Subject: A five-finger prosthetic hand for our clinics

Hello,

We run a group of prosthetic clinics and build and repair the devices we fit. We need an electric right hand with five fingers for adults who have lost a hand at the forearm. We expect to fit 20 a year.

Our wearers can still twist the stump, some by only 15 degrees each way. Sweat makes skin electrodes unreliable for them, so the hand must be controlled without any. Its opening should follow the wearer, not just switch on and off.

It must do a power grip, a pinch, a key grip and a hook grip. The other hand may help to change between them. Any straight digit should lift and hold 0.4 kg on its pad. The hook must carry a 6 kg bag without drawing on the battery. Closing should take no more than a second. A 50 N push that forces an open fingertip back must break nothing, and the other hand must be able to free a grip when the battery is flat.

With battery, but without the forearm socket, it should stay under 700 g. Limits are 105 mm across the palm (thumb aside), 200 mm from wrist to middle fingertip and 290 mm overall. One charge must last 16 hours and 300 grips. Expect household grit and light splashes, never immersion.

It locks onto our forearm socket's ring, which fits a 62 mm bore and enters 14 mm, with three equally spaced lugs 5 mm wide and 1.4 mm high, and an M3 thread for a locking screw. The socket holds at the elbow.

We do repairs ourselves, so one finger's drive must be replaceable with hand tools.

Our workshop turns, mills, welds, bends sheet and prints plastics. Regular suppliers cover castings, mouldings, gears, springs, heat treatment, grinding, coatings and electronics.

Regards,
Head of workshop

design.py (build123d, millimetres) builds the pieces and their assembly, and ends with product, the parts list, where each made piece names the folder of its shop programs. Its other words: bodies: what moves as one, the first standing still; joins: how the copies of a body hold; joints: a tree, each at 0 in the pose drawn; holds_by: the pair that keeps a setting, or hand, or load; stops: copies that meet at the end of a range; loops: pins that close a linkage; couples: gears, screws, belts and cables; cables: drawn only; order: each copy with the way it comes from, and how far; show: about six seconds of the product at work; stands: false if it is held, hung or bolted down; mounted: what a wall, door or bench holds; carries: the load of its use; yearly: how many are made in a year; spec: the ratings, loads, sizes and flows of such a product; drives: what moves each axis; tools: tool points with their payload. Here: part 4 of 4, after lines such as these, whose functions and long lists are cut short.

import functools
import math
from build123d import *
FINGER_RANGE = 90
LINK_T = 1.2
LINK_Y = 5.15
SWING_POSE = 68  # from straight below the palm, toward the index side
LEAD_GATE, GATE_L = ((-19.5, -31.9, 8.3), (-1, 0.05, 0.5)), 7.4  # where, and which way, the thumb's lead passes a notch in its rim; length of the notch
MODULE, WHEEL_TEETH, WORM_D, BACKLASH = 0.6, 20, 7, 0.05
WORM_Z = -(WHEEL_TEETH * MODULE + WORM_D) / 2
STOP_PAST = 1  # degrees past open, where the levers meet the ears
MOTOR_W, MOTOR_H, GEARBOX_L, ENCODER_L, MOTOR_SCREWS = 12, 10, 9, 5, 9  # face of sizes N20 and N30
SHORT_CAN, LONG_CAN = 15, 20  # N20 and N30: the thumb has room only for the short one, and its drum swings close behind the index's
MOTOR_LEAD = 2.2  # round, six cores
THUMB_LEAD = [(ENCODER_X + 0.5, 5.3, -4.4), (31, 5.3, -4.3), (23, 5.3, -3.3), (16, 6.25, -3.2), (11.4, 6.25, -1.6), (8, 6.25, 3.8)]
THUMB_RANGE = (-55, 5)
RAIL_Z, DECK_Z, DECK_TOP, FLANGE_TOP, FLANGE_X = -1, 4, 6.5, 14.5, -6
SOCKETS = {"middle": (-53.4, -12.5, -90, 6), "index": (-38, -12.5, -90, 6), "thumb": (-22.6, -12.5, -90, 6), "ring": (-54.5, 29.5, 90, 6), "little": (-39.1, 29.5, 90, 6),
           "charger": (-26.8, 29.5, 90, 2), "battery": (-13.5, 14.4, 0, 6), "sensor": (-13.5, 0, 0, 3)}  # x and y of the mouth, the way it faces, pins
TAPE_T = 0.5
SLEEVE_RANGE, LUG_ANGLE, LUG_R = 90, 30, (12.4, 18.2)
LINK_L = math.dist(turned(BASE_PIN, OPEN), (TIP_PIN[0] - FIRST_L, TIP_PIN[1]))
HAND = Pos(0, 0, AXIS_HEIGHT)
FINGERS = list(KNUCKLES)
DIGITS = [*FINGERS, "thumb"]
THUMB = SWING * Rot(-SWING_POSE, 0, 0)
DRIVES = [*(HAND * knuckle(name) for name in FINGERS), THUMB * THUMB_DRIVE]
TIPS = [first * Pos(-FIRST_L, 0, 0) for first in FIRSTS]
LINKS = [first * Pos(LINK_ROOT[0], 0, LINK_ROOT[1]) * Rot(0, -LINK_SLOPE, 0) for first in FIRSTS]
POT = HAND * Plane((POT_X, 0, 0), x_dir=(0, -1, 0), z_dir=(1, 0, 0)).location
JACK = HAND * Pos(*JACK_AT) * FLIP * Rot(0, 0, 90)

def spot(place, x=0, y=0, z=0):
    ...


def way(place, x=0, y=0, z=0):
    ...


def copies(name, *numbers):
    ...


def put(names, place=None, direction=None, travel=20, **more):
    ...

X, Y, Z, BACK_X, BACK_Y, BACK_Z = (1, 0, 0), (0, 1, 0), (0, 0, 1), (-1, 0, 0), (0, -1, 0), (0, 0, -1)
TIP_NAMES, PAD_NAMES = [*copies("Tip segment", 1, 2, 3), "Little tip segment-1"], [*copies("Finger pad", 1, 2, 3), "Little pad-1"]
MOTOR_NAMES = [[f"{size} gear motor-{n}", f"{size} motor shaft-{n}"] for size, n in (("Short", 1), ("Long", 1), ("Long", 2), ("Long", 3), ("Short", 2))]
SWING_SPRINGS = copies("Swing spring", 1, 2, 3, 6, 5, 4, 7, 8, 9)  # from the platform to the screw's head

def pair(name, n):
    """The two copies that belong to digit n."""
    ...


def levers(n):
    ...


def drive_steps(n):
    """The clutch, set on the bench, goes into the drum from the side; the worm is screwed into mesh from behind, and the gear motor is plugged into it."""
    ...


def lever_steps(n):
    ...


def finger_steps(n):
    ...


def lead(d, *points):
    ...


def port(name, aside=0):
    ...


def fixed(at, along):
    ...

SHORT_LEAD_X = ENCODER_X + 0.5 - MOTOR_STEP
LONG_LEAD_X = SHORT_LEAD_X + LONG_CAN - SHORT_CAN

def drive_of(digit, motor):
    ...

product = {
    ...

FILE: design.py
    # To learn its travel a finger runs to both ends: open, its levers land on the drum's ears; shut, the pad presses on the palm, the little finger's from 88 degrees on.
    # The thumb learns its travel at the open end only, where its levers meet the ears. A digit whose clutch has slipped finds its place again the next time it opens.
    "stops": [*({"joint": f"{name} knuckle", "at": -STOP_PAST, "between": [levers(n)[0], f"Knuckle housing-{n}"]} for n, name in enumerate(FINGERS, 1)),
              {"joint": "thumb knuckle", "at": THUMB_RANGE[0] - STOP_PAST, "between": ["Knuckle housing-5", levers(5)[0]]},
              *({"joint": "thumb swing", "at": at, "between": ["Stop plate-1", "Stop pin-1"]} for at in (0, SWING_POSE)),
              *({"joint": "sleeve", "at": at, "between": ["Stump sleeve-1", "Cuff-1"]} for at in (-SLEEVE_RANGE, SLEEVE_RANGE))],
    "loops": [{"between": [f"{name} {side} link", f"{name} tip"], "at": spot(link, -LINK_L, y), "axis": way(link, *Y)}
              for name, link in zip(FINGERS, LINKS) for side, y in (("near", -LINK_Y - LINK_T / 2), ("far", LINK_Y + LINK_T / 2))],
    "couples": [{"follows": f"{name} worm", "drive": f"{name} knuckle", "ratio": WHEEL_TEETH, "between": [f"Worm-{n}", f"Worm wheel-{n}"]} for n, name in enumerate(DIGITS, 1)],
    # At the current limit a knuckle gives 1.4 N m: 9 N at a straight fingertip, 22 N at the thumb's. There is no brake: the worm locks itself
    # A knock of 20 N on a straight fingertip slips the clutch, and so does the other hand, to free a grip when the battery is flat.
    # A bronze tooth then carries 535 N, and 256 N in a grip, where it bears along its hollow flank with 600 to 680 MPa. The controller shares 4 N m among the four fingers, so that they don't slip the thumb's clutch.
    "drives": [drive_of(name, motor) for name, motor in zip(DIGITS, MOTOR_NAMES)],
    "tools": [{"on": PAD_NAMES[1], "at": spot(TIPS[1], -39, 0, -15.5), "payload_kg": 0.4}, {"on": "Thumb pad-1", "at": spot(THUMB, -90, 0, -18), "payload_kg": 0.4}],

    # Supply: the 2S pack gives 7.4 V and up to 11 A, through two 5 A contacts a pole, a 10 A fuse and a MOSFET; five motors at their limit draw 9 A for a moment.
    # The power button works that MOSFET through an LTC2954: held down, it cuts board and drives whatever the program does. If the program hangs, the controller's hardware watchdog lets the bridges go.
    # The board makes two rails of 3.3 V, 0.15 A: one for controller and potentiometer, one for the encoders and the thumb's Hall sensor, which is on only while a motor runs.
    # Once a digit has lifted or gripped, the controller cuts its motor's current, and the worm holds.
    # Waiting, the hand draws 6 mA: 16 hours and 300 grips take 0.4 Ah.
    # The charger lead brings 9 to 12 V through a 0.5 A fuse and a diode to an LTC4079, which charges at 0.25 A to 8.4 V and watches the pack's thermistor; meanwhile the motors rest.
    # Each gear motor has a DRV8213 bridge, which chops at 1.8 A by itself, and a round lead of six cores: two for the motor, four for its encoder (3.3 V, ground, A, B).
    # The thumb's lead is bonded in its way; from there to the liner's rim, where silicone seals and holds it, it lies in a free loop of 53 mm, of which the thumb, opposed and open, needs 41.
    # The potentiometer reaches a filtered analogue input by three cores.
    "cables": [
        lead(MOTOR_LEAD, ("frame", DRIVES[0], (SHORT_LEAD_X, -1, WORM_Z + MOTOR_H / 2), Z), fixed((-40.2, -21, 4), Z), port("index")),
        lead(MOTOR_LEAD, ("frame", DRIVES[1], (LONG_LEAD_X, -MOTOR_W / 2, WORM_Z), (-0.9, -1, 0)), fixed((-51.4, -13.4, -4.6), (-0.3, -1, 0.6)), fixed((-53.2, -21, 4.4), Z), port("middle")),
        lead(MOTOR_LEAD, ("frame", DRIVES[2], (LONG_LEAD_X, MOTOR_W / 2, WORM_Z), Y), fixed((-48.6, 37.8, -0.8), (-0.4, 0.2, 1)), fixed((-52.4, 38.2, 5.2), (-0.5, -0.1, 1)), port("ring")),
        lead(MOTOR_LEAD, ("frame", DRIVES[3], (LONG_LEAD_X, 0, WORM_Z + MOTOR_H / 2), Z), fixed((-39.4, 42.4, 6.4), (0, -1, 1.2)), port("little")),
        lead(MOTOR_LEAD, *(("thumb", DRIVES[4], at, along) for at, along in zip(THUMB_LEAD, (BACK_X, (-1, 0, 0.08), (-1, 0.07, 0.06), BACK_X, (-1, 0, 0.8), (-0.45, 0, 1)))),
             ("carrier", HAND, (-32, -22, 1), (0.35, 0.85, 0.5)), fixed((-21, -14, 4.3), (1, 0.1, 0)), fixed((-11.6, -22, 4.7), (0.1, -1, 0.1)), fixed(*LEAD_GATE), fixed((-24.6, -23, 10.8), (0.15, 1, 0.1)), port("thumb")),
        *(lead(1, ("frame", JACK, (0, 1.3 + 1.3 * side, -17), BACK_Z), fixed((-27.8 + 0.9 * side, 36.6, 6.6), (0.3, -0.2, 1)), port("charger", -0.75 * side)) for side in (-1, 1)),
        *(lead(d, fixed((-10.2, SOCKETS["battery"][1] + aside, DECK_Z - TAPE_T), (0.5, 0, 1)), fixed((-8.2, SOCKETS["battery"][1] + aside, 7.6), Z), port("battery", aside))
          for aside, d in ((-5, 1.2), (-3, 1.2), (-1, 0.8), (1, 0.8), (3, 1.2), (5, 1.2))),
        lead(1.8, ("frame", POT, (0, -16.5, -3.8), BACK_Z), fixed((1, 2, 18.4), BACK_X), fixed((-6.6, 2.2, 15.9), (-1, -0.2, -1)), port("sensor")),
    ],
    "order": [
        *(step for n in range(1, 5) for step in finger_steps(n)),
        *drive_steps(5),
        {"group": "carrier", "steps": [put("Thumb carrier-1"), put("Magnet-1", THUMB, Z), put("Carrier dowel-1", HAND, X), put("Stop plate-1", HAND, X)]},
        {"group": "thumb", "steps": [put("@drive 5"), put("@carrier", THUMB, X, 25), *lever_steps(5), put("Thumb-1", DRIVES[4], X, 70),
                                     put("Thumb front cover-1", THUMB, BACK_Z), put("Thumb heel cover-1", DRIVES[4], BACK_Z), put("Thumb pad-1", THUMB, Z)]},
        {"group": "platform", "steps": [put("Wrist platform-1"), put(["Swing bush-1", "Stop pin-1"], HAND, BACK_X), put("Friction washer-1", HAND, BACK_X), put("Lead bush-1", HAND, X)]},
        {"group": "pivot", "steps": [put("Shoulder screw-1"), *(put(name, HAND, BACK_X, 35) for name in (*SWING_SPRINGS[::-1], "Shim-1", "Friction washer-2"))]},
        {"group": "board", "steps": [put("Control board-1"), put(copies("Switch", 1, 2, 3), HAND, Z), *(put([f"{kind} socket-{n}", f"{kind} plug-{n}"], HAND, Z) for kind, count in (("Motor", 5), ("Rear", 1), ("Sensor", 1), ("Charger", 1)) for n in range(1, count + 1))]},
        {"group": "back", "steps": [put("Back shell-1"), put([*copies("Insert", 1, 2, 3, 4), "Light guide-1", "Power button-1", *copies("Setting button", 1, 2)], HAND, BACK_Z, 30)]},
        {"group": "palm", "steps": [put("Palm shell-1"), put("Charging socket-1", HAND, BACK_Z), put("Charging socket nut-1", HAND, Z)]},
        {"group": "hub", "steps": [put("Sleeve hub-1"), put(["Sleeve bearing inner ring-1", "Sleeve bearing outer ring-1"], HAND, X)]},
        {"group": "sensor", "steps": [put("Sensor housing-1"), put(["Potentiometer-1", "Potentiometer shaft-1"], HAND, BACK_X, 25), put("Potentiometer ring-1", HAND, X), put("Potentiometer nut-1", HAND, X), put("@hub", HAND, X), put("Hub set screw-1", HAND, BACK_Z, 25)]},
        {"group": "collar", "steps": [put("Collar-1"), put("Wrist ring-1", HAND, X)]},
        put("Chassis-1"), put("Chassis dowel-1", HAND, X),
        *(step for n, name in enumerate(FINGERS, 1) for step in (put(f"@{name}", DRIVES[n - 1], BACK_X, 40), put(pair("Mount screw", n), path=[way(DRIVES[n - 1], 38 + LONG_CAN - SHORT_CAN), [0, 0, -30]]))),
        put("Battery tape-1", HAND, BACK_Z), put("Battery-1", HAND, BACK_Z, 30), put("Bay liner-1", HAND, Z), put("@board", HAND, Z), put(copies("Board screw", 1, 2, 3, 4), HAND, Z),
        put("@platform", HAND, X), put(copies("Chassis screw", 1, 2, 3, 4), HAND, X), put("@palm", HAND, BACK_Z, 40), put("@thumb", path=[[-1.7, 0, 0], [0, -50, -20]]),
        put("@pivot", HAND, X, 35),
        put("@collar", HAND, X, 30), put(copies("Collar spacer", 1, 2, 3, 4), HAND, X, 25), put("@sensor", HAND, X, 30), put("Cuff-1", HAND, X, 30),
        *(put(copies(name, 1, 2, 3, 4), HAND, X, 90) for name in ("Cuff spacer", "Wrist washer", "Wrist screw")),
        put("@back", HAND, Z, 40), put([*copies("Shell screw", 1, 2, 3), "Heel screw-1"], HAND, BACK_Z, 45),
        put("Stump sleeve-1", HAND, X, 60), put(copies("Hub screw", 1, 2, 3), HAND, X, 60),
    ],
    "show": [
        {"move": {"thumb knuckle": -50, "sleeve": -40}, "seconds": 0.7},
        {"move": {**{f"{name} knuckle": FINGER_RANGE for name in FINGERS}, "sleeve": 70}, "seconds": 1.2},
        {"move": {"index knuckle": 0, "sleeve": 0}, "seconds": 0.8},
        {"move": {**{f"{name} knuckle": 0 for name in FINGERS}, "sleeve": -40}, "seconds": 0.8},
        {"move": {"thumb swing": SWING_POSE}, "seconds": 0.7},
        {"move": {"thumb knuckle": -25, "index knuckle": 43.5, "middle knuckle": 48, "ring knuckle": 60, "little knuckle": 60, "sleeve": 40}, "seconds": 1},
        {"move": {**{f"{name} knuckle": 0 for name in FINGERS}, "thumb knuckle": -40, "sleeve": -40}, "seconds": 0.8},
        {"move": {"thumb swing": 0}, "seconds": 0.6},
        {"move": {"thumb knuckle": 0, "sleeve": 0}, "seconds": 0.5},
    ],
    "carries": [{"on": copies("First segment", 1, 2, 3, 4), "newtons": 60, "way": list(Z)}],
    "stands": False, "mounted": ["Cuff-1"],  # on the bayonet of the wearer's forearm socket, which the prosthetist makes
    "spec": {"grams": 575, "volts": 7.4},
}
